**Background**

A seabed-minerals institute with its own research ship wants to try out the mining of metal-bearing crust on seamounts. It needs one remotely operated, tracked deep-sea mining vehicle that cuts crust, gathers the chips and brings them back. The ground is hard and broken, with steps and loose blocks. A small firm builds the vehicle to order, one a year.

**Goals**

- Work at 6,000 m depth.
- Drive at 0.4 m/s on the level, and climb 15°.
- Keep the hull level where the ground differs by 250 mm from corner to corner.
- Clear a strip 2 m wide from one standing place, cutting 40 mm deep in a pass with a feed force of 5 kN.
- Gather chips of about 15 mm, and bring back 200 kg of ore a dive. Emptying must need nobody near the vehicle.
- Show the pilot the cutting and all four sides.
- Hold its heading while it hangs on the lift wire.
- Stop and hold its position if supply or data link fails.

**Constraints**

- The ship's launch bay takes 7 m by 3.4 m, and its crane 16 t in air.
- The lift shackle has a 57 mm pin. Allow twice the static load in a swell.
- On deck the vehicle is chained down against 0.5 g sideways.
- The umbilical is 28 mm thick, must not bend tighter than 300 mm radius, and may be pulled with 20 kN. It brings 3,000 V three-phase, 180 kW, and optical fibres.
- The maker is a steel fabricator with a machine shop. Moulds, casting patterns and press dies can't be justified for one vehicle, and it has no staff to develop drive units or subsea instruments.

# The design

**What the depth and the ground ask for**

At 6,000 m the sea presses with 1,025 × 9.81 × 6,000 = 60.3 MPa. Anything closed must stand that, flood, or be full of oil at sea pressure. I budget 14 t, or 137 kN, and use the weight in air throughout, which is on the safe side. Rough ground can put half of it, 69 kN, on one corner.

**Four short tracks on legs**

Two long tracks fixed to the hull would press less on the ground. But a 250 mm step under one of them, at a gauge of 2.54 m, tilts the hull by 5.6°, and a block under the middle carries that whole side on a few shoes. I take four short track pods, each on its own leg, and accept the higher pressure.

A single swinging arm would tilt its pod sideways through the arm's full 42°. Two equal 420 mm arms, 210 mm apart, keep the upright plumb. From 25° down to 17° up they give 420 × (sin 25° + sin 17°) = 300 mm of height. A 90 mm cylinder pushes almost straight down on the upright. Half the vehicle asks at most 73 kN of it, or 115 bar of the 210 available.

Each pod rocks freely by 30° either way on a 90 mm axle, up to stop pins. A helical rotary actuator in the upright is both kingpin and steering drive. Half the vehicle, 395 mm out, puts 27 kN m on its bearing, which is rated at 40. The ground under a pod lies 0.47 m from the kingpin on average, so turning the pod braked under 34 kN takes about 34 × 0.47 × 0.8 = 13 kN m at a friction of 0.8; the actuator gives 15.

**Track drive and shoes**

Climbing 15° takes 35 kN, and rolling resistance at 15% of the load another 20. That is 14 kN a pod, or 2.7 kN m at the sprocket's 196 mm radius. A bought track motor with 50:1 gearbox and spring brake is rated at 3.5 kN m. At 24 rpm, twelve teeth of 101.6 mm pitch give 0.49 m/s.

A stone under a shoe's end, with 34 kN on it, bends the shoe 201 mm from the chain: 34,000 × 201 / 11,900 mm³ = 570 MPa. S355 would yield, so the shoes are sawn and milled from 450 HB wear steel, which yields near 1,200. They are welded to the chain, so a worn shoe has to be cut off.

**Two drums that throw inward**

A single drum throws its chips one way, and a scoop to catch them would have to scrape broken rock. Two drums that turn against each other sweep chips up between them, and their horizontal pulls largely cancel.

Each drum has a half on either side of its gearcase. The picks reach 178 mm from the axis and the case 128, so a plunge can go 50 mm deep before the case meets the rib left under it. Slewing then removes the rib: the ends are domed and carry picks, so they cut sideways.

A 400 cm³ radial piston motor drives each drum through gears of 17, 33 and 24 teeth, module 6. Without the idler the motor would stand 123 mm from the drum's axis, inside the picks' sweep. With it the distance is 321 mm, and the 250 mm motor guard clears the picks by 18 mm. The drum gets 2.2 kN m, and 2.75 at relief, which is 15 kN at a pick. The gears are hobbed from 16MnCr5, case hardened, and ground on their seats. The case is welded from plate, then faced and bored in line.

**The boom**

The boom slews 40° each way on two pins held in double shear. With the head at 0.8 t and the boom at 0.35 t, lifting against 5 kN at the front drum takes up to about 28 kN m; the cylinder gives 33 at its worst position. Head pitch must hold a stalled drum: 15.4 kN × 0.95 m makes 15 kN m, against 19 at the cylinder's worst position, where the head's weight adds less than 1. Slewing against 5 kN at up to 2.4 m takes 12 kN m of 36.

**From the nip to the bin**

A slurry pump would pass the ore through its impeller. A ring jet pump has nothing moving in the ore's way, and its narrowest bore is 110 mm. Clean water leaves a 1.5 mm ring gap at about 24 l/s. I expect 45 l/s of total suction, which gives 0.045 / (2 × 0.14 × 0.06) = 2.7 m/s in the two snouts above the nip. Chips of 15 mm sink at about 0.45 m/s. The snouts stand 41 mm clear of the picks, and a bar across each opening stops lumps that could choke the pump.

The bin's floor slopes at 50° to a slide gate moved by a cylinder, so it empties with nobody near.

**Flood it, fill it with oil, or make it thick**

The frame is S355 hollow section, sawn and welded. If sealed, the 76 mm flat of a 12 mm wall would see 60.3 × 76² / (2 × 12²) = 1,200 MPa, so every hollow member has flood holes. Valves, their driver boards, gearcases and motors run in oil, which spring-loaded compensators keep just above sea pressure.

The computer, fibre multiplexer and 24 V supply need air. Their bottle is 250 mm outside and 180 mm in its seal bores, where the hoop stress is 2 × 60.3 × 125² / (125² − 90²) = 250 MPa. Stainless 316 would yield; titanium grade 5, at 830 MPa, has a factor of 3.3. Aluminium shoes carry the modules' heat into its wall.

**Pivots in seawater**

Pins are 42CrMo4 with hard chrome over nickel. The links turn in greased bronze bushes with lip seals, and the bought cylinders' eyes have self-lubricating ones. The grease insulates each link from the next, so each has its own anode. Housings are bored after welding.

**Lifting, lashing and supply**

The lifting eye is 50 mm thick with a 60 mm hole. Twice the weight gives 275,000 / (84 × 50) = 65 MPa. Eight M20 screws hold its post to the deck, at 275,000 / (8 × 245) = 140 MPa. Even without the deck's help, the cross beams below see 69 kN × 0.42 m / 112,000 mm³ = 260 MPa of 355. Four plate eyes take 60 kN each; a 0.5 g roll asks 49 of a chain at 45°, with two sharing.

The umbilical's pull ends in a bought 20 kN anchor, and a restrictor locks at 300 mm radius. A 132 kW hydraulic power unit and a 45 kW water pump run straight off 3,000 V. Twenty proportional valves serve twenty actuators. Four steel pipes carry the cutters' oil along the boom, with hose loops at both ends.

**Order of assembly and service**

The frame is welded, bored and painted first. Then come bin, pumps, transformer and bottle; boom and head; and legs with their finished pods. Each pod comes off once its axle is drawn out, each cutter unscrews from under the head, and the jet nozzle unscrews for cleaning.

**Check against the brief**

- **6,000 m:** to be tested. The bottle's wall is sound, but local peaks at the cap seats leave a factor of only about 1.5, an estimate. A proof test at 76 MPa must confirm it.
- **0.4 m/s and 15°:** drive rating met, at 0.49 m/s and 2.7 of 3.5 kN m. Grip is to be tested.
- **250 mm between corners:** met, 300 mm.
- **2 m strip:** met. At 30° of slew the front drum covers about 2.4 m. With the boom lowered, going further needs the front pods straight, to keep hoses off the tracks.
- **40 mm cut:** met for clearance, 50 mm. Cutting rate is to be tested.
- **5 kN feed:** met on all three boom axes.
- **Gathering chips:** to be tested in a tank. Suction lifts nothing from the grooves; it relies on the picks' throw.
- **200 kg of ore:** met for room. About 0.27 m³ lies below the inlet, roughly 270 kg at 1 t/m³.
- **Emptying with nobody near:** met. The gate cylinder's 7 kN exceeds the whole 5 kN of a full bin, and its 430 mm stroke clears the 410 mm opening.
- **Views:** six cameras cover the head, ahead, both sides and the rear. Met.
- **Heading on the wire:** two thrusters give 2.8 kN × 1.87 m = 5.2 kN m. To be tested.
- **Stop and hold:** met in function. Valves centre, track brakes close and load-holding valves shut; the drums coast to rest. On 15° each track brake must hold 35 / 4 × 0.196 = 1.7 kN m; the supplier must still state its rating.
- **Launch bay and crane:** met, at about 6.1 × 3.0 m with pods level and straight, and 14 t.
- **Shackle, lashing and umbilical:** met.
- **180 kW:** met while cutting, at roughly 130 kW. Both large motors at full load would draw about 190, so the pumps' power limit must be set lower.
- **Maker's means:** met for the steelwork, which needs no mould, pattern or die; drive units and instruments are bought. The two valve driver boards are drawn only as bare boards, and need a bought type or an outside designer.

Weak spots remain. The flat track runs press with about 80 kPa, too much for soft mud without added buoyancy. Half the vehicle on one shoe's end brings it to 1,150 MPa, close to yield, and welding softens the steel next to the chain; the shoes must be made thicker or narrower before release. The controller must restrict some boom poses to protect the ore hose and the instruments. Drain lines for the track and thruster motors still have to be routed.

design.py (build123d, millimetres) builds the pieces and their assembly, and ends with product, the parts list, where each made piece names the folder of its shop programs. Its other words: bodies: what moves as one, the first standing still; joins: how the copies of a body hold; joints: a tree, each at 0 in the pose drawn; stops: copies that meet at the end of a range; loops: pins that close a linkage; couples: gears, screws, belts and cables; cables: drawn only; order: each copy with the way it comes from, and how far; show: about six seconds of the product at work; stands: false if it is held, hung or bolted down; mounted: what a wall, door or bench holds; carries: the load of its use; yearly: how many are made in a year; spec: the ratings, loads, sizes and flows of such a product; drives: what moves each axis; tools: tool points with their payload. Part 1 of 6:

FILE: design.py
"""X is its left, Y its rear, Z up."""

import math
import re

from build123d import *


# ---------------------------------------------------------------- sizes

THREAD_PITCH = {3: 0.5, 5: 0.8, 6: 1, 8: 1.25, 10: 1.5, 12: 1.75, 16: 2, 20: 2.5}  # ISO 261
CLEARANCE = {3: 3.4, 5: 5.5, 6: 6.6, 8: 9, 10: 11, 12: 13.5, 16: 17.5, 20: 22}  # ISO 273
THREAD_DEPTH = {5: 12, 8: 20, 10: 22, 12: 25, 16: 25, 20: 40}
BONDED_SEAL_T = {8: 1, 10: 1.5, 20: 1.5}
SEALED_HOLE, CAP_RECESS = {10: 10.5, 20: 20.5}, (28.3, 1)  # under a bonded seal the hole is narrower than the seal's bore; a recess centres it
PORT_D, PORT_PITCH, PORT_L = 10, 1, 8  # M10 x 1, for grease nipples, oil stubs and drain plugs
RUN_PLAY, PILOT_PLAY, BUSH_PRESS, RACE_PRESS, WELD_GAP, END_PLAY, LEAD = 0.08, 0.2, 0.1, 0.02, 0.4, 0.5, 1
PIN_NICKEL, PIN_CHROME = 0.04, 0.03  # nickel seals a pin against the sea, and hard chrome over it takes the wear
PIN_COAT = 2 * (PIN_NICKEL + PIN_CHROME)
PIN_PLAY = RUN_PLAY + PIN_COAT + 0.08  # pressing closes a bush by 0.08
# Screws are A4-80 and go in with a thread locker that also seals them
FLOOD_D, RAIL_FLOOD_D, FLOOD_FROM_END = 14, 5, 60  # every hollow member floods
CROSS_FLOOD_FROM_END = 180  # a cross beam floods inboard of the lashing eyes and their welds

# Pivots: a flanged pin, held by a keeper screw, in flanged bronze bushes; grease from a nipple between them leaves past a lip seal in each flange
RAM_PIN_D, LEG_PIN_D, BOOM_PIN_D, AXLE_D = 40, 50, 70, 90
LEG_SEAT_D, BOOM_SEAT_D, AXLE_SEAT_D = 60, 85, 100
PIN_HEAD_T, PIN_HEAD_RIM, KEEPER_OUT, BUSH_FLANGE_T, NIPPLE_Z = 10, 22, 12, 7.5, -16
WIPER_RIM, WIPER_T = 5, 4
EYE_W, WIDE_EYE_W, EYE_R, EYE_NECK, GLAND_L, PISTON_L = 50, 120, 38, 70, 45, 45
VALVE_X, VALVE_UP = 150, 35  # the counterbalance block, where a cylinder's hoses end
LUG_T, LUG_R, LUG_H, LUG_FOOT = 20, 48, 80, 58
LUG_IN = EYE_W / 2 + END_PLAY
# Cylinders, worked at 210 bar and relieved at 300: bore, rod, length closed, stroke, width of the base eye, and a longer neck of the rod
LEG_RAM, SLEW_RAM = (90, 50, 560, 320, EYE_W), (100, 50, 830, 575, EYE_W)
LIFT_RAM, HEAD_RAM = (90, 50, 780, 420, WIDE_EYE_W), (100, 50, 870, 240, WIDE_EYE_W, 138)

# Frame
FRAME_W, FRAME_L, FRAME_BOTTOM, FRAME_TOP = 1500, 2800, 1250, 2700
RAIL_W, BEAM_W, BEAM_H, MAIN_BEAM_H, TUBE_WALL, TUBE_R = 100, 80, 120, 160, 12, 16
FRAME_X = FRAME_W / 2
RAIL_X, INSIDE_X = FRAME_X - RAIL_W / 2, FRAME_X - RAIL_W
POST_YS = (40, 440, 1680, 2360, 2760)
LEG_BAY, MAIN_BAY, BOX_BAY = (b - a - BEAM_W for a, b in zip(POST_YS[:3], POST_YS[1:4]))
TOP_BEAM_YS, MID_BEAM_YS, LOW_BEAM_YS = (*POST_YS[:3], 2300, POST_YS[4]), POST_YS[:4], (*POST_YS, 1060)
LOW_TOP, MID_TOP, BRIDGE_Z = FRAME_BOTTOM + BEAM_H, 2040, 2020
MAIN_BEAM_X, STRINGER_X, TAIL_RIB_XS, RIB_L, RIB_YS, CAP_T, GUSSET = 230, 400, (-70, 230), 380, (880, 1230), 8, 110
DECK_W, DECK_Y, DECK_L, DECK_T, DECK_WINDOW_R = 1380, 1060, 1200, 30, 70
DECK_WINDOWS = [(280, 630, -510, 125), (-630, -280, -510, 125), (-630, -280, 215, 520), (-180, 180, -510, -250), (-180, 180, 260, 520)]
FLOOR_T, SHELF_T, SLEW_PLATE_T, BAY_PLATE_X = 30, 25, 30, 480
FLOOR_TOP, SHELF_TOP, DECK_TOP = LOW_TOP + FLOOR_T, MID_TOP + SHELF_T, FRAME_TOP + DECK_T
LIFT_Y, LIFT_BASE, LIFT_BASE_T, LIFT_POST_D, LIFT_POST_H, COLLAR_Z, LIFT_EYE_UP, SHACKLE_D = 1070, 420, 40, 200, 300, 130, 90, 60
LIFT_BOLTS = [(a * x, b * y) for x, y in ((178, 90), (90, 178)) for a in (1, -1) for b in (1, -1)]
BELL_AT, BELL_H, BELL_FOOT_R, BELL_TOP_R, BELL_T, BELL_CORNER, BELL_HOLE_D = (420, 1385), 220, 95, 140, 3, 8, 80
BELL_FLARE, BELL_RIM_D, BELL_PCD = math.atan2(BELL_TOP_R - BELL_FOOT_R, BELL_H), 16, 124
BELL_RIM_R = BELL_TOP_R + BELL_T / 2 * math.cos(BELL_FLARE) + BELL_RIM_D / 2 * math.sin(BELL_FLARE)
BELL_RIM_UP = BELL_H - BELL_T / 2 * math.sin(BELL_FLARE) + BELL_RIM_D / 2 * math.cos(BELL_FLARE)
GRIP_FLANGE_D, GRIP_FLANGE_T, GRIP_H, GRIP_L = 160, 15, 45, 110
RESTRICTOR_D, RESTRICTOR_LINKS, RESTRICTOR_STEP, UMBILICAL_BEND, UMBILICAL_HEADING = 50, 10, 15, 300, -50
GUARD_D, GUARD_WALL, GUARD_BEND, BOW_BEND, GUARD_X, GUARD_Z = 25, 4, 60, 130, 715, 2680
GUARD_Y, BOW_Y, BOW_XS, BOW_JOINT_Y, KNEE_RAIL_X, STRUT_XS, BOW_STRUT_XS = -400, -720, (-1040, 540), -520, 470, (-GUARD_X, -270, 290), (-GUARD_X, 50)
STRUT_L = -GUARD_Y - GUARD_D / 2
KNEE_RAIL_Z = GUARD_Z - GUARD_D - STRUT_L
GUARD_PATH = [(GUARD_X, 0, 0), (GUARD_X, GUARD_Y, 0), (BOW_XS[0], GUARD_Y, 0), (BOW_XS[0], BOW_JOINT_Y, 0)]
BOW_PATH = [(BOW_XS[1], GUARD_Y - GUARD_D / 2, 0), (BOW_XS[1], BOW_Y, 0), (BOW_XS[0], BOW_Y, 0), (BOW_XS[0], BOW_JOINT_Y, 0)]
KNEE_PATHS = {s: [(s * GUARD_X, 0, 0), (s * GUARD_X, GUARD_Y, 0), (s * KNEE_RAIL_X, GUARD_Y, 0), (s * KNEE_RAIL_X, GUARD_Y, STRUT_L + GUARD_D / 2)] for s in (1, -1)}
LOOP_D, LOOP_BEND, LOOP_PATH = 30, 60, [(0, -110, 0), (0, -110, 110), (0, 110, 110), (0, 110, 0)]
LOOP_SPOTS = [(s * RAIL_X, y) for y in (250, 2500) for s in (-1, 1)]  # for tag lines and the buoyancy blocks' straps: 8 kN sideways is half their yield
HOOP_D, HOOP_BEND, HOOP_HALF, HOOP_H, HOOP_Y = 25, 45, 60, 190, 2710
HOOP_PATH = [(0, -HOOP_HALF, 0), (0, -HOOP_HALF, HOOP_H), (0, HOOP_HALF, HOOP_H), (0, HOOP_HALF, 0)]
LOOP_TIE_D, LOOP_TIE_UP = 16, 40
LASHING_X, LASHING_FOOT, LASHING_DROP, LASHING_R, LASHING_HOLE_D = 580, 65, 45, 42, 36

# Legs: a parallelogram across the vehicle at each corner
CORNERS = {"front left": (1, 240), "front right": (-1, 240), "rear left": (1, 2560), "rear right": (-1, 2560)}
ARM_X, ARM_Z, ARM_L, ARM_SPACING, ARM_DROOP, LEG_RANGE = 280, 950, 420, 210, 12, [-13, 29]
ARM_BOSS_D, ARM_BOSS_L, ARM_PLATE_Y, ARM_H, LEG_T = 100, 204, 60, 80, 20
BULKHEAD_R, BULKHEAD_TOP, DIAPHRAGM_X, SOLE_T = 60, FRAME_BOTTOM - LEG_T - ARM_Z, 205, 12
LEG_FORK = ARM_BOSS_L / 2 + BUSH_FLANGE_T + END_PLAY
KNUCKLE_X, KNUCKLE_Z = ARM_X + ARM_L * math.cos(math.radians(ARM_DROOP)), ARM_Z - ARM_L * math.sin(math.radians(ARM_DROOP))
KINGPIN_OUT, UPRIGHT_LOW, UPRIGHT_HIGH, UPRIGHT_IN, UPRIGHT_OUT, UPRIGHT_BASE_T = 182, -70, 285, -58, 114, 30
FACE_FROM, FACE_T, FACE_BEND, FACE_IN = 60, 12, 36, LEG_FORK + LEG_T + WELD_GAP / 4
FACET = 2 * (FACE_IN - FACE_BEND) * math.tan(math.pi / 8)
STEER_BODY_D, STEER_BODY_H, STEER_FLANGE_D, STEER_FLANGE_T, STEER_HUB_T, STEER_PCD, STEER_HUB_PCD, DOWEL_D = 254, 380, 330, 25, 25, 296, 195, 20
STEER_HUB_D, STEER_PILOT_D, STEER_ANGLE, STEER_LIMIT, POD_OUT, POD_PITCH = 240, 80, -6, 20, 395, 30
YOKE_T, YOKE_H, CHEEK_T, CHEEK_R, AXLE_CAP_T, AXLE_PCD = 50, 105, 40, 74, 15, 44
CHEEK_BORE, AXLE_HEAD_T, NIPPLE_WELL, GREASE_WAY_L, GREASE_HOLE_D = AXLE_D - PIN_PLAY + PIN_COAT + RUN_PLAY, 20, (28, 16), 70, 5
STOP_D, STOP_Y = 60, 150

# Track pods
LINK_PITCH, SPROCKET_TEETH, CHAIN_BUSH_D, LINK_RAIL, LINK_PAD, LINK_T, CHAIN_IN = 101.6, 12, 32, 35, 25, 14, 20
TOP_SLOPE = 6
SAG_SLOPE = math.degrees(math.acos(1 - 2.5 * (1 - math.cos(math.radians(TOP_SLOPE)))))
TOOTH_ANGLE = 360 / SPROCKET_TEETH
SPROCKET_R = LINK_PITCH / 2 / math.sin(math.radians(TOOTH_ANGLE / 2))
WHEEL_Y = LINK_PITCH * (1 + 5 * math.cos(math.radians(TOP_SLOPE)))
SHOE_W, SHOE_L, SHOE_T, GROUSER_H, GROUSER_W, GROUSER_PITCH, MUD_HOLE_D = 470, 90, 20, 20, 12, 39, 18  # the track can bend back 10 degrees a link
POD_IN, POD_T, POD_HUB_D, POD_HUB_L, POD_WEB_YS = 90, 25, 140, 280, (-130, 160)
POD_FACE, HUB_END = POD_IN + POD_T, POD_HUB_L / 2 + BUSH_FLANGE_T + END_PLAY
DRIVE_SPIGOT_D, DRIVE_BACK, DRIVE_PCD, DRIVE_HUB_D, DRIVE_HUB_PCD, SPROCKET_T = 165, 205, 198, 204, 238, 25
ROLLER_R, ROLLER_YS, IDLER_R, IDLER_W, FORK_L, ADJUSTER_BOLTS = 45, (-255, 0, 255), 154.5, 112, 215, [(0, -75), (0, 75)]
POD_PLAY = 2  # each side of the rollers and the idler's fork: the welded plates stand within 2 mm of their gap
FORK_IN, ROLLER_END, ROLLER_END_D, ROLLER_SADDLE_T = POD_IN - POD_PLAY - POD_T, POD_IN - POD_PLAY, 55, 20
IDLER_HEAD_T = POD_T  # the idler pin's head slides in the outer plate's slot, and stays in it when the plates spring apart
ADJUSTER_L = WHEEL_Y + POD_WEB_YS[0] - FORK_L - POD_T
# Bent plates: thickness, inner radius, flat lengths, bend angles, width
POD_GUARD, POD_GUARD_AHEAD = (8, 20, (72, 560, 72), (90, 90), 250), 90
FACE_LEG = KINGPIN_OUT - FACE_FROM + FACET / 2
UPRIGHT_FACE = (FACE_T, FACE_BEND, (FACE_LEG, FACET, FACET, FACET, FACE_LEG), (45,) * 4, UPRIGHT_HIGH - UPRIGHT_LOW)

# Swing post and boom; places in a link's side view are (y, z) from its own pivot
SLEW_Y, FOOT_Z, FOOT_OUT, SLEW_RAM_Z, SLEW_EAR, SLEW_ANCHOR, LIFT_BASE_PIN = -130, 1700, -210, 1545, (440, -35), (550, 940), (-190, -380)
ANCHOR_H, ANCHOR_LOW, ANCHOR_TOE, ANCHOR_BACK = 220, 70, 20, LUG_H + RAIL_W - TUBE_R
SLEW_RANGE, LIFT_RANGE, HEAD_RANGE = [-40, 40], [-45, 20], [-30, 30]  # the controller keeps lift and head pitch together above -45, for the ore hose's sake
# Slewed more than 10 to the right, it lets the boom rise no higher than 0: the head cylinder and its ears stay under the sonar and the pan and tilt unit
# It slews the lowered boom past 30 only with the front pods straight: the head's hoses stay off their tracks
BOOM_BOSS_D, BOOM_BOSS_L, BOOM_IN, BOOM_SIDE_T, BOOM_SKIN_T, BOOM_LAND, CLEVIS_T = 130, 220, 85, 15, 12, 10, 25
CLEVIS_IN = BOOM_BOSS_L / 2 + BUSH_FLANGE_T + END_PLAY
CLEVIS_OUT = CLEVIS_IN + CLEVIS_T
POST_LOW, POST_HIGH, POST_HUB_R, SLEW_KEEPERS = SLEW_RAM_Z - LUG_IN - FOOT_Z, 270, 78, 3
NOSE, BOOM_END_R = (-1510, 200), BOOM_BOSS_D / 2 + BOOM_SKIN_T + BOOM_LAND
BACK_ARC, BELLY_ARC = (-700, -90, 600), (-640, -115, -400)
HEAD_BASE_PIN, LIFT_LUG_ALONG, SADDLE_ALONG, SADDLE_H, HOSE_D = (-670, 630), 210, 220, 430, 140
SADDLE_YAW, SADDLE_R = 20, 114  # it leads the hose past the boom's right side
LINER_D, LINER_THROAT, LINER_L, LINER_LAND, LINER_FLARE, LINER_PCD = 186, 164, 42, 4, 30, 206
LINER_FLANGE_T = (LINER_L - CLEVIS_T) / 2
PIPE_D, PIPE_WALL, PIPE_PITCH, PIPE_COUNT, PIPE_BEND, CLAMP_T, PIPE_SPACER_T = 16, 2, 38, 4, 400, 25, 15
PIPE_PATH = [(0, -250, 215), (0, -600, 425), (0, -1170, 284)]

# Head
DRUM_MIDDLE, DRUM_SPACING, CUTTER_SPLAY, HEAD_EAR_PIN = (-150, -685), 420, 10, (188, 685)
DUCT_AT, DUCT_LEAN, DUCT_D, DUCT_WALL, HEAD_DECK_UP, DUCT_UP, BULKHEAD_OUT = (-130, -520), 15, 140, 5, 490, 515, 100
HOOD_TOP = DRUM_MIDDLE[1] + 300
HOOD_UP = (HOOD_TOP - DUCT_AT[1]) / math.cos(math.radians(DUCT_LEAN))
DUCT_AHEAD = DRUM_MIDDLE[0] - DUCT_AT[0] + HOOD_UP * math.sin(math.radians(DUCT_LEAN))
HEAD_WALL_T, HEAD_WALL_TOP = 50, 580
HEAD_DECK, CAMERA_ARM_DOWN, CAMERA_ARM_DROOP = (8, 20, (325, 75), (68,), 2 * CLEVIS_IN), 70, 12
HOOD, HOOD_FLOOR_T, GRILLE_BAR = (5, 10, (50, 60, 406, 60, 50), (60, 30, 30, 60), 190), 12, 12
SNOUT_W, SNOUT_T, SNOUT_WALL, SNOUT_R, SNOUT_L, SNOUT_XS = 160, 80, 10, 16, 55, (-180, 180)
SHROUD = (6, 15, (220, 50), (30,), 400)
ALTIMETER_ARM = (8, 20, (70, 230, 150), (40, 50), 110)

# Cutters, all inside; the drum axis is Z and the case rises along Y
MODULE, PINION_TEETH, IDLER_TEETH, DRUM_TEETH, GEAR_W, BACKLASH = 6, 17, 33, 24, 66, 0.3
IDLER_UP = MODULE * (DRUM_TEETH + IDLER_TEETH) / 2
PINION_UP = IDLER_UP + MODULE * (IDLER_TEETH + PINION_TEETH) / 2
CASE_IN, CASE_T, CASE_R, CASE_UP, MOUNT_T, MOUNT_L, MOUNT_W = 40, 40, 128, 451, 20, 282, 405
CASE_OUT = CASE_IN + CASE_T
CASE_WALL_T, SUMP_R = 8, CASE_R - 6
CASE_WALL = (CASE_WALL_T, SUMP_R - CASE_WALL_T, (CASE_UP, CASE_UP), (180,), 2 * CASE_IN)
MOUNT_BOLTS = [(x, y) for x in (-100, 0, 100) for y in (-176, 176)]
DRUM_BEARING, PINION_BEARING = (90, 160, 32.5, 30, 26), (70, 125, 26.25, 24, 21)  # ISO 355, 30218 and 30214: d, D, T, B, C
# Their rollers: diameter, count, raceway angle, lean, apex, reach from the apex, corner radii of the rings
DRUM_ROLLERS, PINION_ROLLERS = (16.4, 21, 15.996, 14.158, -231.165, 255.526, 2.5, 2), (12.9, 20, 15.996, 14.144, -179.922, 199.5, 2, 1.5)
IDLER_BEARING, SHOULDER = (70, 110, 54), GEAR_W / 2 + 3
SEAL_BORE, SEAL_POCKET_D, SEAL_H, SEAL_Z, SEAL_GAP = 90, 108, 13, 105, 2  # a metal face seal: its halves meet at SEAL_Z
CUP_PLAY, SHIM_T = 0.04, 1  # the case is faced to 0.1 after welding; the shims are chosen to leave 0.05 of end play
SEAL_CORD, SEAL_GROOVE_DEPTH, SEAL_GROOVE_W, COVER_SEAL_Z, STUD_SEAL_Z = 2.5, 2, 3.2, -6, 54
RING_LEAD, TURNED_LEAD, MILLED_LEAD = 1.2, 20, 30  # an O-ring's lead-in: its width, and its angles
CASE_LID_W, CASE_LID_BOLTS, OIL_STUB_AT, OIL_STUB_L = 128, [(x, y) for x in (-122, 0, 122) for y in (-53, 53)], (60, 0), 25
COVER_T, DRUM_COVER_D, DRUM_COVER_PCD, GUARD_BOLTS = 15, 200, 180, [(-55, 0), (55, 0)]
MOTOR_D, MOTOR_L, MOTOR_FLANGE_T, MOTOR_PCD, MOTOR_PILOT_D, MOTOR_GUARD_D, MOTOR_GUARD_WALL = 236, 180, 20, 210, 100, 250, 5
SPLINES, MOTOR_SHAFT_D, SPLINE_D, SPLINE_W = 8, 36, 42, 7  # ISO 14
DRUM_D, DRUM_IN, DOME_Z, DRUM_OUT, DRUM_PILOT_D, DRUM_HUB, DRUM_CAP_D = 220, CASE_OUT + 4, 160, 258, 86, (140, 215), 100
# The drums' involute spline is hobbed at 20 degrees, not at the 30 of DIN 5480
HUB_MODULE, HUB_TEETH, HUB_BACKLASH, HUB_BORE, HUB_RELIEF_D, HUB_SPLINE = 2.5, 30, 0.16, 71, 68, (164, DRUM_HUB[1] - 1)
OIL_WAY_W, OIL_WAY_R = 3, DRUM_PILOT_D / 2 + 1.5  # a groove past the drum's shoulder lets the case's oil, and so the sea's pressure, in behind the cap
PICK_LINES = [(DOME_Z - 18 * k, 0) for k in (3, 2, 1)] + [(DOME_Z, 4 * k) for k in range(12)]  # place along the drum, and latitude on its dome
PICK_STEP, PICK_TIP_R, PICK_ATTACK, PICK_GAUGE, PICK_SHANK_D, PICK_SHANK_L, HOLDER_D, HOLDER_L = 140, 178, 48, 45, 20, 38, 40, 48
STUD_SINK, STUD_END, CUP_FACE = 16, 50, 69
MOTOR_PORTS, MOTOR_PICKUP, MOTOR_DRAIN, GUARD_WINDOW = [(0, -42), (0, 42)], (20, 0), (-20, 0), (-40, 40, -72, 72, 30)
MAIN_STUD, DRAIN_STUD, STUD_PITCH = (22, 14, 27, 24, 12), (14, 12, 19, 16, 7), 1.5  # ISO 8434-1, 16S and 10L: stud thread, its length, across flats, nut thread, bore
STUD_HEX_H, STUD_L = 13, 27
CIRCLIP_T, CIRCLIP_GROOVE, IDLER_HUB, IDLER_PRESS = 4, (114, 4.15), (136, 37.5), 0.04  # DIN 472, 110 x 4, in a seat of 110 P7
BRACKET_T, ALTIMETER_OUT = 10, 95

# Hose tails: a hose is pushed over the bead and clamped behind it
ORE_TAIL_D, ORE_BORE, DRIVE_TAIL_D, JET_TAIL_D, TAIL_L, TAIL_BEAD, TAIL_COLLAR_T, TAIL_SPIGOT_L, ORE_FLANGE_T = 125, 110, 51, 25, 60, 3, 6, 18, 15
ELBOW_PATH, ELBOW_BEND, ELBOW_WALL, ELBOW_BACK, ELBOW_UP = [(280, 0, 0), (0, 0, 0), (0, 0, 100)], 50, 5, 44, 21
TAIL_BEND_PATH, TAIL_BEND_RISE = [(0, 0, 0), (75, 0, 0), (75, 75, 0)], 20

# Equipment: its place on the plate that carries it, and its bolts
BIN_Y, BIN_W, BIN_L, BIN_H, BIN_T, ORE_Z = 1070, 440, 960, 1100, 15, 2380
BIN_BOLTS = [(x, s * (BIN_L / 2 + 35)) for x in (-150, 150) for s in (1, -1)]
HATCH_L, HATCH_LAP, BIN_SLOPE, BIN_IN = 370, 20, 50, BIN_W / 2 - BIN_T
HATCH_Y = BIN_Y + BIN_L / 2 - BIN_T - HATCH_L / 2
GATE_BORE, GATE_ROD_D, GATE_STROKE, GATE_BARREL_L, GATE_CLOSED, GATE_RAM_AT, GATE_DROP = 50, 30, 430, 560, 590, (515, 1590), 75
GATE_RAM_BOLTS = [(x, y) for x in (45, 185) for y in (-38, 38)]
GATE_RAIL_L, GATE_RAIL_W, GATE_RAIL_T, GATE_RAIL_BOLTS = 2 * BIN_IN + GATE_STROKE, 30, BIN_T + 1, [(200 * k, 0) for k in range(-2, 3)]
GATE_HOSE_WAY, GATE_LEAD_WAY, BIN_SHELF_AT = (560, 1790), (400, 950), (370, 1040, 2170)
POWER_AT, POWER_BOLTS = (-435, 1170), [(x, y) for x in (-170, 170) for y in (-650, 590)]
WATER_AT, WATER_BOLTS = (-440, 1020), [(x, y) for x in (-165, 165) for y in (-400, 570)]
TRANSFORMER_AT, TRANSFORMER_BOLTS, TRANSFORMER_H = (430, 1385), [(x, y) for x in (-140, 140) for y in (-228, 228)], 1000
RESERVOIR_AT, RESERVOIR_BOLTS, RESERVOIR_H = (150, 2020), [(x, y) for x in (-330, 330) for y in (-200, 200)], 460
CAN_BOLTS = [(0, -105), (0, 105)]
FLOOR_COMPENSATORS, FRONT_COMPENSATORS = [(330, 700), (-150, 2600), (50, 2600), (250, 2600)], [(-330, 240), (330, 240)]
EARTH_AT, EARTH_LUG_T, EARTH_LUG_L = (120, 1690), 3, 48
ANODE_SPOTS, ANODE_WEB = [(x, y) for x in (-380, 380) for y in (560, 730, 900, 1820, 2000, 2180)], 15
# Greased bushes insulate, so each link has an anode of its own, on a seat that is left bare of paint
ARM_ANODE, UPRIGHT_ANODE, YOKE_ANODE, POD_ANODE, POST_ANODE, BOOM_ANODE = (ARM_L / 2, 0), (0, ARM_SPACING / 2), (155, -75), (-340, 0), (-100, 90), (-700, 335)
FILTER_SPOTS = [(-520, 1900), (-520, 2180)]
JUNCTION_BOLTS, SHELF_BOLT_XS = [(0, -135), (0, 135)], (-520, -360)
JUNCTION_PLUGS, JUNCTION_BACK = [(y, 395 - 60 * k) for k in range(6) for y in (-75, -25, 25, 75)], -63
JUNCTION_SPARES = [(y, 140 + 85 * k) for y in (-50, 50) for k in range(4)]
NAVIGATOR_AT, MAIN_COMPENSATOR_AT, MAIN_COMPENSATOR_H = (0, 2020), (560, -205, 1760), 720
MAIN_COMPENSATOR_BOLTS = [(-70, 0), (70, 0)]
JET_FLANGE_T, JET_PCD, MIXER_L, JET_BODY_D, JET_BODY_L, JET_CHAMBER_D, JET_INLET_Z, JET_INLET_D = 15, 236, 130, 210, 120, 170, 78, 50
MIXER_TAIL, JET_NOSE_D = 400, 127  # the mixing pipe runs on into the bin
THRUSTER_AT, THRUSTER_BOLTS, PAD_T = (935, 2500, 1930), [(0, -80), (0, 80)], 25
BOTTLE_AT, BOTTLE_D, BOTTLE_BORE, BOTTLE_L, BOTTLE_UP, BOTTLE_CAP_T, BOTTLE_PCD = (170, 2100), 250, 180, 450, 150, 45, 216
BOTTLE_INSIDE_D, SPIGOT_L, ORING_CORD, ORING_ZS, ORING_GROOVE = 170, 32, 4, (-10, -22), (173.6, 5)
CRADLE_T, CRADLE_BOLT, CRADLE_FOOT, WASHER_T = 25, 170, 38, 2
TRAY, TRAY_DROP, TRAY_BOLTS, HEAT_SHOE_T, HEAT_SHOE_GRIP = (5, 6, (341, 38), (90,), 120), 45, [(-40, -10), (40, -10)], 20, 10
HORN_GAP, HORN_UP, PLUNGER_D, PLUNGER_L, PLUNGER_BALL, PLUNGER_ANGLES, SHOE_VENTS = 1, 52, 10, 19, 6, (30, 150), [(-15, -18), (15, -18)]
BUFFER_D, BUFFER_H, BUFFER_PLATE, BUFFER_STUD, BUFFER_NUT = 15, 15, 1.5, 10, 6
TRAY_EARTH, CAP_EARTH, SHELF_EARTH, TERMINAL_T, TERMINAL_L = (0, -10), (0, -70), (-210, 2130), 0.8, 22
MODULE_XS, MODULE_BOLTS = (55, 160, 265), [(0, -35), (0, 35)]
BOTTLE_PLUGS = [(x, 15) for x in (-63, -21, 21, 63)] + [(x, 55) for x in (-42, 0, 42)]
BOX_Y, BOX_ZS, BOX_W, BOX_H, BOX_D, BOX_WALL, BOX_FLOOR, BOX_R = 1915, (2255, 1750), 360, 410, 100, 22, 25, 20
PANEL_T, PANEL_W, GASKET_T, LID_T, LID_POCKET, BOX_THREAD_L = 20, 390, 2, 28, 14, 18
BOX_BOLTS = [(x, y) for x in (-150, 150) for y in (-168, 168)]
LID_BOLTS = [(x, y) for x in (-194, 0, 194) for y in (-169, 0, 169) if x or y]
RIBBED_POCKETS = ((104, 140), [(x, y) for x in (-122, 0, 122) for y in (-80, 80)])
PLAIN_POCKETS = ((220, 120), [(0, 0)])
BANK_X, BANK_WINDOW, BANK_OUT, BANK_WING_T, BANK_PITCH, BLEED_AT = -75, (-150, 0, -130, 130), 55, 8, 36, (100, 60)
BANK_BOLTS = [(x, y) for x in (-87, 87) for y in (-95, 95)]
BOARD_X, BOARD_W, BOARD_L, BOARD_T, BOARD_UP, BOX_PLUG = 90, 110, 240, 1.6, 10, (165, 0)
BOARD_HOLES = [(x, y) for x in (-49, 49) for y in (-114, 0, 114)]
PAN_TILT_AT, PAN_TILT_BOLTS, TILT_DROP, CRADLE_DROP = (-510, -635), [(0, -25), (0, 25)], 150, 70
PAN_TILT_LIGHTS = [(-195, 0), (-115, 0), (108, 0), (193, 0)]
TAB_HOLE, TAB_LAP, TRANSPONDER_AT = (0, 70), 35, (-70, 250)
REAR_WATCH_XS, SIDE_WATCH_YS = (-230, 80), {1: (650, 780), -1: (1850, 2000)}  # a camera and its lamp look out under the top beams
FLOOR_WINDOWS = [(-BIN_IN, BIN_IN, HATCH_Y - HATCH_L / 2, HATCH_Y + HATCH_L / 2, 15), (510, 590, 520, 960, 35)]
BOTTLE_SHELF_TOP, SHELF_WAY, POCKET_R, GASKET_SQUEEZE, PLUG_H = MID_TOP - TUBE_R, (-330, 1850), 12, 0.3, 35
POWER_UP, WATER_UP, COMPENSATOR_H, FILTER_H, JUNCTION_H, NAVIGATOR_H = 235, 220, 400, 330, 440, 135
SENSOR_UP, SENSOR_TAIL, ALTIMETER_L, TRANSPONDER_L, RAIL_LAMP_X = 46, 80, 110, 150, -880
TRANSDUCER_D, SOUNDER_BOLTS = 50, [(-38, 0), (38, 0)]
PUMPS, WATER_FACE, STRAINER_D, STRAINER_L, STRAINER_THREAD = ((745, 240), (950, 220)), -350, 170, 150, (113, 2.309, 30)  # G 4
WATER_OUTLETS = {DRIVE_TAIL_D: (-100, WATER_FACE, WATER_UP + 95), JET_TAIL_D: (-100, WATER_FACE, WATER_UP - 85)}
VALVES, VALVE_PITCH, BOARD_SUPPLY = 10, 25, (36, 25)
BOARD_COILS = [(-36, 22 * (k - (VALVES - 1) / 2)) for k in range(VALVES)]
UMBILICAL_D, FLOAT_D, FLOAT_L = 28, 108, 140
FLOATS = [((1080, 880, 2335), (3, 0, -8)), ((1340, 1000, 1360), (3, 0, -7)), ((1800, 1030, 410), (4, 0, -5)), ((2455, 965, 60), (9, -1, -1)), ((3225, -160, 56), (1, -5, 0))]

# ---------------------------------------------------------------- materials and features

S355, C45, CRMO, CASE_STEEL = "structural steel S355", "steel C45", "alloy steel 42CrMo4", "case-hardening steel 16MnCr5"
STAINLESS, BRONZE, ALUMINIUM, TITANIUM = "stainless steel 316", "phosphor bronze", "aluminium 6061-T6", "titanium grade 2"
BLACK, ORANGE, TRACK_ORANGE, YELLOW, GREY = "#17171a paint", "#d9821c paint", "#b06a2c paint", "#e0b52c paint", "#5b5859 paint"
WEAR_STEEL, TITANIUM_ALLOY, POST_GREY = "wear steel 450 HB", "titanium grade 5", "#37332f paint"
PIECES = {}


def title(make):
    return re.sub(r" m(\d)", r" M\1", make.__name__[5:].replace("_", " ").capitalize())


def made(material, finish):
    """Enters a made piece in the parts list."""
    def enter(make):
        PIECES[title(make)] = {"folder": make.__name__[5:], "material": material, "finish": finish}
        return make
    return enter


def bought(name, finish=None, kg=None, material="steel", **more):
    """Enters a bought piece in the parts list."""
    def enter(make):
        PIECES[title(make)] = {"bought": name, **({"finish": finish} if finish else {}), **({"grams": kg * 1000, "material": material} if kg else {}), **more}
        return make
    return enter


def polar(r, degrees):
    return r * math.cos(math.radians(degrees)), r * math.sin(math.radians(degrees))


def bolt_circle(pcd, count, start=0, at=(0, 0)):
    return [(at[0] + x, at[1] + y) for x, y in (polar(pcd / 2, start + 360 * k / count) for k in range(count))]


def four(x, y):
    return [(-x, -y), (x, -y), (x, y), (-x, y)]


def shifted(points, at):
    return [(x + at[0], y + at[1]) for x, y in points]


def heading(a, b):
    return math.degrees(math.atan2(b[1] - a[1], b[0] - a[0]))


def threads(m, points, z0, z1, male=False, pitch=None):
    return [{"male": male, "d": m, "pitch": pitch or THREAD_PITCH[m], "from": [x, y, z0], "to": [x, y, z1]} for x, y in points]


def tangent(a, b):
    """Where a string leaves circle a and meets circle b, going anticlockwise; a negative radius is a hollow."""
    out = heading(a, b) - math.degrees(math.acos((a[2] - b[2]) / math.dist(a[:2], b[:2])))
    return [shifted([polar(c[2], out)], c)[0] for c in (a, b)]


def contour(*stations):
    """A sketch that runs anticlockwise through corners (x, y) and round circles (x, y, r)."""
    circles = [(*s, 0)[:3] for s in stations]
    runs = [tangent(a, b) for a, b in zip(circles, circles[1:] + circles[:1])]
    with BuildSketch(mode=Mode.PRIVATE) as sketch:
        with BuildLine():
            for k, run in enumerate(runs):
                if circles[k][2]:
                    TangentArc(runs[k - 1][1], run[0], tangent=polar(1, heading(*runs[k - 1])))
                Line(*run)
        make_face()
    return sketch.sketch


def oblong(x0, x1, y0, y1, r=0):
    with BuildSketch(mode=Mode.PRIVATE) as sketch:
        with Locations(((x0 + x1) / 2, (y0 + y1) / 2)):
            RectangleRounded(abs(x1 - x0), abs(y1 - y0), r) if r else Rectangle(abs(x1 - x0), abs(y1 - y0))
    return sketch.sketch


def disc(d, bore=0, at=(0, 0)):
    with BuildSketch(mode=Mode.PRIVATE) as sketch:
        with Locations(at):
            Circle(d / 2)
            if bore:
                Circle(bore / 2, mode=Mode.SUBTRACT)
    return sketch.sketch


def raised(sketch, z):
    return sketch.moved(Pos(0, 0, z))


def half_section(*corners):
    """The half section of a round piece about Z, through corners (diameter, z) or (diameter, z, chamfer)."""
    spots, points = [Vector(c[0] / 2, c[1]) for c in corners], []
    for k, (corner, spot) in enumerate(zip(corners, spots)):
        beside = (spots[k - 1], spots[(k + 1) % len(spots)])
        points += [spot + (other - spot).normalized() * corner[2] for other in beside] if corner[2:] else [spot]
    return Face(Wire.make_polygon([(p.X, 0, p.Y) for p in points]))


def flats(plate):
    """Where each flat of a bent plate starts: X along it, Z through its thickness."""
    t, r, lengths, angles, _ = plate
    places = [Location()]
    for length, angle in zip(lengths, angles):
        places.append(places[-1] * Pos(length, 0, r + t) * Rot(0, -angle, 0) * Pos(0, 0, -r - t))
    return places


def bent_section(plate):
    """The edge view of a bent plate, in the XZ plane."""
    t, _, lengths, _, _ = plate
    edges, ends = [], []
    for z in (0, t):
        runs = [[(place * Pos(x, 0, z)).position for x in (0, length)] for place, length in zip(flats(plate), lengths)]
        edges += [Edge.make_line(*run) for run in runs]
        edges += [Edge.make_tangent_arc(a[1], a[1] - a[0], b[0]) for a, b in zip(runs, runs[1:])]
        ends.append((runs[0][0], runs[-1][1]))
    return Face(Wire(edges + [Edge.make_line(a, b) for a, b in zip(*ends)]))


def hollow_section(w, h, wall=TUBE_WALL, r=TUBE_R):
    with BuildSketch(mode=Mode.PRIVATE) as sketch:
        RectangleRounded(w, h, r)
        RectangleRounded(w - 2 * wall, h - 2 * wall, r - wall, mode=Mode.SUBTRACT)
    return sketch.sketch


def half_tooth(teeth, module, backlash, r):
    """Half the angle that an involute tooth of 20 degrees takes up at the radius r."""
    pitch_r = module * teeth / 2
    base = pitch_r * math.cos(math.radians(20))
    involute = lambda r: math.tan(math.acos(base / r)) - math.acos(base / r)
    return math.degrees((math.pi * module / 2 - backlash) / (2 * pitch_r) + involute(pitch_r) - involute(r))


def gear_section(teeth, module=MODULE, backlash=BACKLASH):
    """Involute teeth of 20 degrees, with a tooth on +X."""
    pitch_r = module * teeth / 2
    base, root, tip = pitch_r * math.cos(math.radians(20)), pitch_r - 1.25 * module, pitch_r + module
    half = lambda r: half_tooth(teeth, module, backlash, r)
    heel = root + module / 2  # where the hob's fillet ends
    radii = [max(base, heel) + (tip - max(base, heel)) * (k / 5) ** 2 for k in range(6)]
    hollow = ((0, 0.36), (0.18, 0.1), (0.5, 0)) if teeth < 30 else ((0, 0.3), (0.18, 0.06), (0.5, 0))  # the fillet, in modules: height over the root, width beside the flank
    fillet_points = [(root + module * up, half(max(base, root + module * up)) + math.degrees(module * out / root)) for up, out in hollow]
    toe = fillet_points[0][1]
    with BuildSketch(mode=Mode.PRIVATE) as sketch:
        with BuildLine():
            for a in (360 * k / teeth for k in range(teeth)):
                for s in (-1, 1):
                    ThreePointArc(*[polar(r, a + s * angle) for r, angle in fillet_points])
                    if base > heel:
                        Line(polar(heel, a + s * half(base)), polar(base, a + s * half(base)))
                    Spline(*[polar(r, a + s * half(r)) for r in radii])
                ThreePointArc(polar(tip, a - half(tip)), polar(tip, a), polar(tip, a + half(tip)))
                ThreePointArc(polar(root, a + toe), polar(root, a + 180 / teeth), polar(root, a + 360 / teeth - toe))
        make_face()
    return sketch.sketch


def cut_through(sketch):
    extrude(sketch, 500, both=True, mode=Mode.SUBTRACT)


def holes(d, points):
    with Locations(*points):
        Hole(d / 2)


def blind_holes(d, points, z0, z1):
    with Locations(*[(x, y, (z0 + z1) / 2) for x, y in points]):
        Cylinder(d / 2, abs(z1 - z0), mode=Mode.SUBTRACT)


def tapped_holes(m, points, z0, z1):
    """Threads from z0 to z1, with the core hole three pitches deeper."""
    blind_holes(m, points, z0, z1)
    blind_holes(m - THREAD_PITCH[m], points, z0, z1 + math.copysign(3 * THREAD_PITCH[m], z1 - z0))


def keeper_spots(d, count=1):
    return bolt_circle(d + 2 * KEEPER_OUT, count)


def pin_bores(d, points, keepers=1):
    """A pin's bore, and the M8 threads of its keeper screws."""
    holes(d, points)
    holes(8, [keeper for point in points for keeper in shifted(keeper_spots(d, keepers), point)])


def sounder_seat(place=Location()):
    """The window that a transducer stands through, and its two screw holes."""
    for d, centre in [(TRANSDUCER_D + 1, (0, 0)), *[(CLEARANCE[8], bolt) for bolt in SOUNDER_BOLTS]]:
        extrude(place * disc(d, at=centre), BRACKET_T, both=True, mode=Mode.SUBTRACT)


def rod(d, a, b, mode=Mode.ADD):
    a, b = Vector(a), Vector(b)
    with Locations(Plane((a + b) / 2, z_dir=b - a)):
        Cylinder(d / 2, (b - a).length, mode=mode)


def ring_lead(bore, z, angle=TURNED_LEAD):
    """The corners of the cone that leads an O-ring down into a bore whose mouth is at z."""
    return [(bore + 2 * RING_LEAD, z), (bore, z - RING_LEAD / math.tan(math.radians(angle)))]


def hose_tail(d, z):
    """The corners of a beaded hose tail that stands on z."""
    bead, tip = d + TAIL_BEAD, z + TAIL_L
    return [(d, z), (d, tip - 12), (bead, tip - 12), (bead, tip - 8), (d - 1, tip)]


# ---------------------------------------------------------------- families of pieces

def beam(w, h, length, flood=FLOOD_FROM_END):
    with BuildPart() as p:
        extrude(hollow_section(w, h), length / 2, both=True)
        for z in (flood - length / 2, length / 2 - flood):
            rod(FLOOD_D, (0, 0, z), (0, -h, z), Mode.SUBTRACT)
    return p.part


def bent_tube(path, radius, d, wall=0, floods=False):
    with BuildPart() as p:
        with BuildLine() as line:
            FilletPolyline(*path, radius=radius)
        with BuildSketch(Plane(path[0], z_dir=Vector(path[1]) - Vector(path[0]))):
            Circle(d / 2)
            if wall:
                Circle(d / 2 - wall, mode=Mode.SUBTRACT)
        sweep(path=line.wire())
        if floods:
            blind_holes(RAIL_FLOOD_D, [(path[0][0], path[0][1] - FLOOD_FROM_END)], 0, -d)
    return p.part


def pivot_pin(d, grip, keepers=1, head_t=PIN_HEAD_T):
    shank, head = d - PIN_PLAY, d + 2 * PIN_HEAD_RIM
    with BuildPart() as p:
        revolve(half_section((0, -grip), (shank, -grip, 2), (shank, -3), (shank - 1, -3), (shank - 1, 0), (head, 0), (head, head_t, LEAD), (0, head_t)))
        holes(CLEARANCE[8], keeper_spots(d, keepers))
    return p.part


def bush(d, seat, length):
    outside, flange, pocket, floor = seat + BUSH_PRESS, seat + 24, d + 2 * WIPER_RIM, BUSH_FLANGE_T - WIPER_T
    with BuildPart() as p:
        revolve(half_section((d, -length, LEAD), (outside, -length, LEAD), (outside, 0), (flange, 0), (flange, BUSH_FLANGE_T), (pocket, BUSH_FLANGE_T, 0.5), (pocket, floor), (d, floor, LEAD)))
    return p.part


def wiper_name(d):
    return f"pivot pin lip seal {d} x {d + 2 * WIPER_RIM} x {WIPER_T}, nitrile on a stainless case, lip outward"


def wiper(d):
    """Its lip is drawn as it lies on the pin."""
    outside, lip, top = d + 2 * WIPER_RIM + 0.04, d - PIN_PLAY - 0.04, WIPER_T - 0.2
    with BuildPart() as p:
        revolve(half_section((d + 2, 0), (outside, 0, 0.5), (outside, top), (outside - 3, top), (outside - 3, 1.4), (d + 3.5, 1.4), (lip + 1.6, top), (lip, top), (lip, top - 0.8)))
    return p.part


def boss(d, seat, length, nipple=True):
    with BuildPart() as p:
        extrude(disc(d, seat), length / 2, both=True)
        chamfer(p.edges().filter_by(GeomType.CIRCLE).group_by(SortBy.RADIUS)[0], LEAD)
        if nipple:
            rod(PORT_D - PORT_PITCH, (0, 0, NIPPLE_Z), (0, -d / 2, NIPPLE_Z), Mode.SUBTRACT)
            rod(PORT_D, (0, PORT_L - d / 2, NIPPLE_Z), (0, -d / 2, NIPPLE_Z), Mode.SUBTRACT)
    return p.part


def flat_ring(d, bore, t):
    with BuildPart() as p:
        extrude(disc(d, bore), t)
    return p.part


def o_ring(bore, cord):
    with BuildPart() as p:
        Torus((bore + cord) / 2, cord / 2)
    return p.part


def cap_screw(m, length):
    head, key = {3: (5.5, 2.5), 5: (8.5, 4), 6: (10, 5), 8: (13, 6), 10: (16, 8), 12: (18, 10), 16: (24, 14), 20: (30, 17)}[m]
    with BuildPart() as p:
        revolve(half_section((0, -length), (m, -length), (m, 0), (head, 0), (head, m), (0, m)))
        with BuildSketch(Plane.XY.offset(m)):
            RegularPolygon(key / 2, 6, major_radius=False)
        extrude(amount=-0.55 * m, mode=Mode.SUBTRACT)
    return p.part


def ram_name(ram):
    return "subsea hydraulic cylinder {0}/{1} x {3}, 300 bar, eyes with sealed self-lubricating bushes for 40 mm pins, with counterbalance valves and in-rod transducer".format(*ram)


def ram_eye(x, neck, width):
    root = math.copysign(24, neck)
    extrude(contour((x, 0, EYE_R), (x + neck, -root), (x + neck, root)), EYE_W / 2, both=True)
    extrude(disc(2 * EYE_R, at=(x, 0)), width / 2, both=True)
    holes(RAM_PIN_D, [(x, 0)])


def ram_barrel(bore, rod_d, closed, stroke, eye_w, neck=LUG_FOOT):
    front = closed - neck
    with BuildPart() as p:
        rod(bore + 15, (EYE_NECK, 0, 0), (front, 0, 0))
        rod(bore + 21, (front - 35, 0, 0), (front, 0, 0))
        extrude(oblong(VALVE_X - 32, VALVE_X + 32, 30, bore / 2 + VALVE_UP + 25, 4), EYE_W / 2, both=True)
        rod(14, (VALVE_X, bore / 2 + 20, 0), (front - 70, bore / 2 + 20, 0))
        rod(30, (front - 70, 0, 0), (front - 70, bore / 2 + 32, 0))
        rod(bore, (front - GLAND_L - stroke - PISTON_L, 0, 0), (front - GLAND_L, 0, 0), Mode.SUBTRACT)
        rod(rod_d + 0.1, (front - GLAND_L, 0, 0), (front, 0, 0), Mode.SUBTRACT)
        ram_eye(0, EYE_NECK, eye_w)
    return p.part


def ram_rod(bore, rod_d, closed, stroke, _, neck=LUG_FOOT):
    piston = closed - neck - GLAND_L - stroke
    with BuildPart() as p:
        rod(bore - 0.1, (piston - PISTON_L, 0, 0), (piston, 0, 0))
        rod(rod_d, (piston, 0, 0), (closed - LUG_R, 0, 0))
        ram_eye(closed, -LUG_R, EYE_W)
    return p.part

def taper_cup(sizes, rollers):
    (_, outside, _, _, width), (_, _, angle, _, apex, _, _, corner) = sizes, rollers
    slope, up = math.tan(math.radians(angle)), (Align.CENTER, Align.CENTER, Align.MIN)
    with BuildPart() as ring:
        Cylinder(outside / 2, width, align=up)
        fillet(ring.edges().filter_by(GeomType.CIRCLE).sort_by(Axis.Z)[0], corner)
        Cone(0.04 - apex * slope, 0.04 + (width - apex) * slope, width, align=up, mode=Mode.SUBTRACT)
    return ring.part


def taper_cone(sizes, rollers):
    (bore, outside, total, width, _), (roller, count, angle, lean, apex, reach, corner, _) = sizes, rollers
    half = math.radians(angle - lean)  # the roller's own taper
    slope, long = math.tan(math.radians(lean) - half), 0.68 * width
    low, high = total - 0.87 * width, total - 0.19 * width  # the raceway lies between two ribs
    r_low, r_high = (low - apex) * slope + 0.05, (high - apex) * slope + 0.05
    cage, flare = (bore + outside) / 4 + 0.2 * roller, 0.41 * width * math.tan(math.radians(lean))
    with BuildPart() as ring:
        with Locations((0, 0, (low + high) / 2)):
            Cone(cage - flare, cage + flare, 0.82 * width)
            Cone(cage - flare - 0.12 * roller, cage + flare - 0.12 * roller, 0.82 * width, mode=Mode.SUBTRACT)
        with Locations(*[Rot(0, 0, 360 * k / count) * Pos(0, 0, apex) * Rot(0, lean, 0) * Pos(0, 0, reach) for k in range(count)]):
            Cone((reach - long / 2) * math.tan(half), (reach + long / 2) * math.tan(half), long)
        with BuildSketch(Plane.XZ):
            Polygon((bore / 2, total - width), (r_low + 0.12 * roller, total - width), (r_low + 0.12 * roller, low), (r_low, low), (r_high, high),
                    (r_high + 0.35 * roller, high), (r_high + 0.35 * roller, total), (bore / 2, total), align=None)
        revolve(axis=Axis.Z)
        fillet(ring.edges().filter_by(GeomType.CIRCLE).group_by(Axis.Z)[-1].sort_by(SortBy.RADIUS)[0], corner)
    return ring.part


# ---------------------------------------------------------------- screws, pins, bushes and cylinders

@bought("ISO4762 M3x6", "stainless steel")
def make_screw_m3x6():
    return cap_screw(3, 6)


@bought("ISO4762 M5x10", "stainless steel")
def make_screw_m5x10():
    return cap_screw(5, 10)


@bought("ISO4762 M5x16", "stainless steel")
def make_screw_m5x16():
    return cap_screw(5, 16)


@bought("ISO4762 M5x25", "stainless steel")
def make_screw_m5x25():
    return cap_screw(5, 25)


@bought("ISO4762 M8x25", "stainless steel")
def make_screw_m8x25():
    return cap_screw(8, 25)


@bought("ISO4762 M8x30", "stainless steel")
def make_screw_m8x30():
    return cap_screw(8, 30)


@bought("ISO4762 M8x45", "stainless steel")
def make_screw_m8x45():
    return cap_screw(8, 45)


@bought("ISO4762 M8x60", "stainless steel")
def make_screw_m8x60():
    return cap_screw(8, 60)


@bought("ISO4762 M10x20", "stainless steel")
def make_screw_m10x20():
    return cap_screw(10, 20)


@bought("ISO4762 M10x30", "stainless steel")
def make_screw_m10x30():
    return cap_screw(10, 30)


@bought("ISO4762 M10x35", "stainless steel")
def make_screw_m10x35():
    return cap_screw(10, 35)


@bought("ISO4762 M10x60", "stainless steel")
def make_screw_m10x60():
    return cap_screw(10, 60)


@bought("ISO4762 M12x35", "stainless steel")
def make_screw_m12x35():
    return cap_screw(12, 35)


@bought("ISO4762 M12x40", "stainless steel")
def make_screw_m12x40():
    return cap_screw(12, 40)


@bought("ISO4762 M12x60", "stainless steel")
def make_screw_m12x60():
    return cap_screw(12, 60)


@bought("ISO4762 M12x110", "stainless steel")
def make_screw_m12x110():
    return cap_screw(12, 110)


@bought("ISO4762 M16x40", "stainless steel")
def make_screw_m16x40():
    return cap_screw(16, 40)


@bought("ISO4762 M16x45", "stainless steel")
def make_screw_m16x45():
    return cap_screw(16, 45)


@bought("ISO4762 M20x50", "stainless steel")
def make_screw_m20x50():
    return cap_screw(20, 50)


@bought("ISO4762 M20x65", "stainless steel")
def make_screw_m20x65():
    return cap_screw(20, 65)


@bought("ISO4762 M20x70", "stainless steel")
def make_screw_m20x70():
    return cap_screw(20, 70)


@bought("ISO4017 M10x30", "stainless steel")
def make_junction_box_bolt():
    with BuildPart() as p:
        with BuildSketch():
            RegularPolygon(8, 6, major_radius=False)
        extrude(amount=6.4)
        extrude(disc(10), -30)
    return p.part


@bought("ISO7089 M10", "stainless steel")
def make_washer_m10():
    return flat_ring(20, 10.5, WASHER_T)


# A bonded seal's steel ring and its squeezed rubber lip are one piece
@bought("bonded seal M8, 8.7 x 14 x 1, stainless and nitrile", "stainless steel", 0.0005, STAINLESS)
def make_bonded_seal_m8():
    return flat_ring(14, 8.7, BONDED_SEAL_T[8])


@bought("bonded seal M10, 10.7 x 16 x 1.5, stainless and nitrile", "stainless steel", 0.001, STAINLESS)
def make_bonded_seal_m10():
    return flat_ring(16, 10.7, BONDED_SEAL_T[10])


@bought("bonded seal M20, 20.7 x 28 x 1.5, stainless and nitrile", "stainless steel", 0.003, STAINLESS)
def make_bonded_seal_m20():
    return flat_ring(28, 20.7, BONDED_SEAL_T[20])


@bought("grease nipple M10x1, DIN 71412 A, straight, stainless", "stainless steel", 0.006, STAINLESS, threads=threads(PORT_D, [(0, 0)], 0, -5.5, True, PORT_PITCH))
def make_grease_nipple():
    with BuildPart() as p:
        revolve(half_section((0, -5.5), (PORT_D, -5.5, 0.6), (PORT_D, 0), (6, 0), (6, 3), (4.9, 4.4), (4.9, 5.8), (6.5, 6.8), (6.5, 7.9), (3.2, 10.5), (0, 10.5)))
        with BuildSketch():
            RegularPolygon(5.5, 6, major_radius=False)
        extrude(amount=3)
    return p.part


@made(CRMO, "steel")
def make_ram_pin():
    return pivot_pin(RAM_PIN_D, 2 * (LUG_IN + LUG_T) + 2)


@made(CRMO, "steel")
def make_long_ram_pin():
    return pivot_pin(RAM_PIN_D, WIDE_EYE_W + 2 * (END_PLAY + LUG_T) + 2)


@made(CRMO, "steel")
def make_leg_pin():
    return pivot_pin(LEG_PIN_D, 2 * (LEG_FORK + LEG_T) + 2)


@made(CRMO, "steel")
def make_idler_pin():
    return pivot_pin(LEG_PIN_D, FORK_IN + POD_T + POD_FACE, head_t=IDLER_HEAD_T)


@made(CRMO, "steel")
def make_boom_pin():
    return pivot_pin(BOOM_PIN_D, 2 * CLEVIS_OUT + 2)


@made(CRMO, "steel")
def make_slew_pin():
    return pivot_pin(BOOM_PIN_D, 2 * (CLEVIS_IN + SLEW_PLATE_T) + 2, SLEW_KEEPERS)


@made(BRONZE, "bronze")
def make_leg_bush():
    return bush(LEG_PIN_D, LEG_SEAT_D, 50)


@made(BRONZE, "bronze")
def make_boom_bush():
    return bush(BOOM_PIN_D, BOOM_SEAT_D, 70)


@made(BRONZE, "bronze")
def make_pod_bush():
    return bush(AXLE_D, AXLE_SEAT_D, 50)


@bought(wiper_name(LEG_PIN_D), "black rubber", 0.008, "rubber NBR")
def make_leg_lip_seal():
    return wiper(LEG_PIN_D)


@bought(wiper_name(BOOM_PIN_D), "black rubber", 0.011, "rubber NBR")
def make_boom_lip_seal():
    return wiper(BOOM_PIN_D)


@bought(wiper_name(AXLE_D), "black rubber", 0.014, "rubber NBR")
def make_pod_lip_seal():
    return wiper(AXLE_D)


@made(S355, BLACK)
def make_ram_lug():
    with BuildPart() as p:
        extrude(contour((-LUG_FOOT, -LUG_H), (LUG_FOOT, -LUG_H), (0, 0, LUG_R)), LUG_T)
        pin_bores(RAM_PIN_D, [(0, 0)])
    return p.part


@bought(ram_name(LEG_RAM), ORANGE, 19)
def make_leg_cylinder_barrel():
    return ram_barrel(*LEG_RAM)


@bought(ram_name(LEG_RAM), "chrome", 11)
def make_leg_cylinder_rod():
    return ram_rod(*LEG_RAM)


@bought(ram_name(SLEW_RAM), ORANGE, 31)
def make_slew_cylinder_barrel():
    return ram_barrel(*SLEW_RAM)


@bought(ram_name(SLEW_RAM), "chrome", 16)
def make_slew_cylinder_rod():
    return ram_rod(*SLEW_RAM)


@bought(ram_name(LIFT_RAM), ORANGE, 24)
def make_lift_cylinder_barrel():
    return ram_barrel(*LIFT_RAM)


@bought(ram_name(LIFT_RAM), "chrome", 13)
def make_lift_cylinder_rod():
    return ram_rod(*LIFT_RAM)


@bought(ram_name(HEAD_RAM), ORANGE, 30)
def make_head_cylinder_barrel():
    return ram_barrel(*HEAD_RAM)


@bought(ram_name(HEAD_RAM), "chrome", 12)
def make_head_cylinder_rod():
    return ram_rod(*HEAD_RAM)


# ---------------------------------------------------------------- frame

POST_L = FRAME_TOP - BEAM_H - FRAME_BOTTOM
BELL_BOLTS = bolt_circle(BELL_PCD, 4)
TERMINATION = f"flanged strain termination for a {UMBILICAL_D} mm umbilical, armour potted in, 20 kN, with polyurethane bend restrictor that locks at {UMBILICAL_BEND} mm radius"


@made(S355, BLACK)
def make_top_rail():
    return beam(RAIL_W, BEAM_H, FRAME_L - 2 * CAP_T)


@made(S355, BLACK)
def make_post():
    return beam(RAIL_W, BEAM_W, POST_L)


@made(S355, BLACK)
def make_long_sill():
    return beam(RAIL_W, BEAM_W, MAIN_BAY)


@made(S355, BLACK)
def make_short_sill():
    return beam(RAIL_W, BEAM_W, BOX_BAY)


@made(S355, BLACK)
def make_cross_beam():
    return beam(BEAM_W, BEAM_H, 2 * INSIDE_X, CROSS_FLOOD_FROM_END)


@made(S355, BLACK)
def make_shelf_beam():
    blank = make_cross_beam()
    with BuildPart() as p:
        add(blank)
        for z in SHELF_BOLT_XS:
            rod(12, (0, 0, z), (0, BEAM_H, z), Mode.SUBTRACT)
    return p.part


@made(S355, BLACK)
def make_leg_bridge():
    blank = make_short_beam()
    with BuildPart() as p:
        add(blank)
        for _, z in JUNCTION_BOLTS:
            rod(10, (0, 0, z), (0, BEAM_H, z), Mode.SUBTRACT)
    return p.part


@made(S355, BLACK)
def make_short_beam():
    return beam(RAIL_W, BEAM_H, LEG_BAY)


@made(S355, BLACK)
def make_main_beam():
    return beam(BEAM_W, MAIN_BEAM_H, MAIN_BAY)


@made(S355, BLACK)
def make_deck_rib():
    return beam(BEAM_W, BEAM_H, RIB_L)


SLEW_POST_L = MID_TOP - BEAM_H - FLOOR_TOP


@made(S355, BLACK)
def make_slew_post():
    return beam(BEAM_H, BEAM_W, SLEW_POST_L)


@made(S355, BLACK)
def make_rail_cap():
    with BuildPart() as p:
        extrude(oblong(-RAIL_W / 2, RAIL_W / 2, -BEAM_H / 2, BEAM_H / 2, TUBE_R), CAP_T)
    return p.part


@made(S355, BLACK)
def make_corner_gusset():
    with BuildPart() as p:
        extrude(contour((15, 0), (GUSSET, 0), (GUSSET, GUSSET), (0, GUSSET), (0, 15)), TUBE_WALL)
        holes(2 * (GUSSET - TUBE_WALL), [(GUSSET, GUSSET)])
    return p.part


@made(S355, BLACK)
def make_top_deck():
    with BuildPart() as p:
        extrude(oblong(-DECK_W / 2, DECK_W / 2, -DECK_L / 2, DECK_L / 2, 40), DECK_T)
        for window in DECK_WINDOWS:
            cut_through(oblong(*window, DECK_WINDOW_R))
        holes(BELL_HOLE_D, [(BELL_AT[0], BELL_AT[1] - DECK_Y)])
        holes(12, shifted(BELL_BOLTS, (BELL_AT[0], BELL_AT[1] - DECK_Y)))
        holes(20, shifted(LIFT_BOLTS, (0, LIFT_Y - DECK_Y)))
    return p.part


@made(S355, BLACK)
def make_floor_plate():
    rear = POST_YS[3] + BEAM_W / 2
    with BuildPart() as p:
        extrude(oblong(-INSIDE_X, INSIDE_X, POST_YS[1], rear, 20), FLOOR_T)
        extrude(oblong(-BAY_PLATE_X, BAY_PLATE_X, rear - 50, FRAME_L - 20, 20), FLOOR_T)
        for window in FLOOR_WINDOWS:
            cut_through(oblong(*window))
        holes(16, shifted(BIN_BOLTS, (0, BIN_Y)) + shifted(POWER_BOLTS, POWER_AT) + shifted(TRANSFORMER_BOLTS, TRANSFORMER_AT) + shifted(RESERVOIR_BOLTS, RESERVOIR_AT))
        holes(80, [GATE_HOSE_WAY])
        holes(50, [GATE_LEAD_WAY])
        holes(10, shifted([(-x, y) for x, y in GATE_RAM_BOLTS], GATE_RAM_AT))
        holes(10, [EARTH_AT, *ANODE_SPOTS])  # their seats are left bare of paint
        holes(10, [bolt for spot in (*FLOOR_COMPENSATORS, NAVIGATOR_AT) for bolt in shifted(CAN_BOLTS, spot)])
    return p.part


@made(S355, BLACK)
def make_slew_plate():
    front, rear = -SLEW_Y, POST_YS[1] - SLEW_Y - 21
    with BuildPart() as p:
        extrude(contour((0, 0, 90), (250, front + 10), (BAY_PLATE_X, front + 20), (BAY_PLATE_X, rear), (-BAY_PLATE_X, rear), (-BAY_PLATE_X, front + 20), (-250, front + 10)), SLEW_PLATE_T)
        pin_bores(BOOM_PIN_D, [(0, 0)], SLEW_KEEPERS)
        holes(10, [bolt for x, y in FRONT_COMPENSATORS for bolt in shifted(CAN_BOLTS, (x, y - SLEW_Y))])
    return p.part
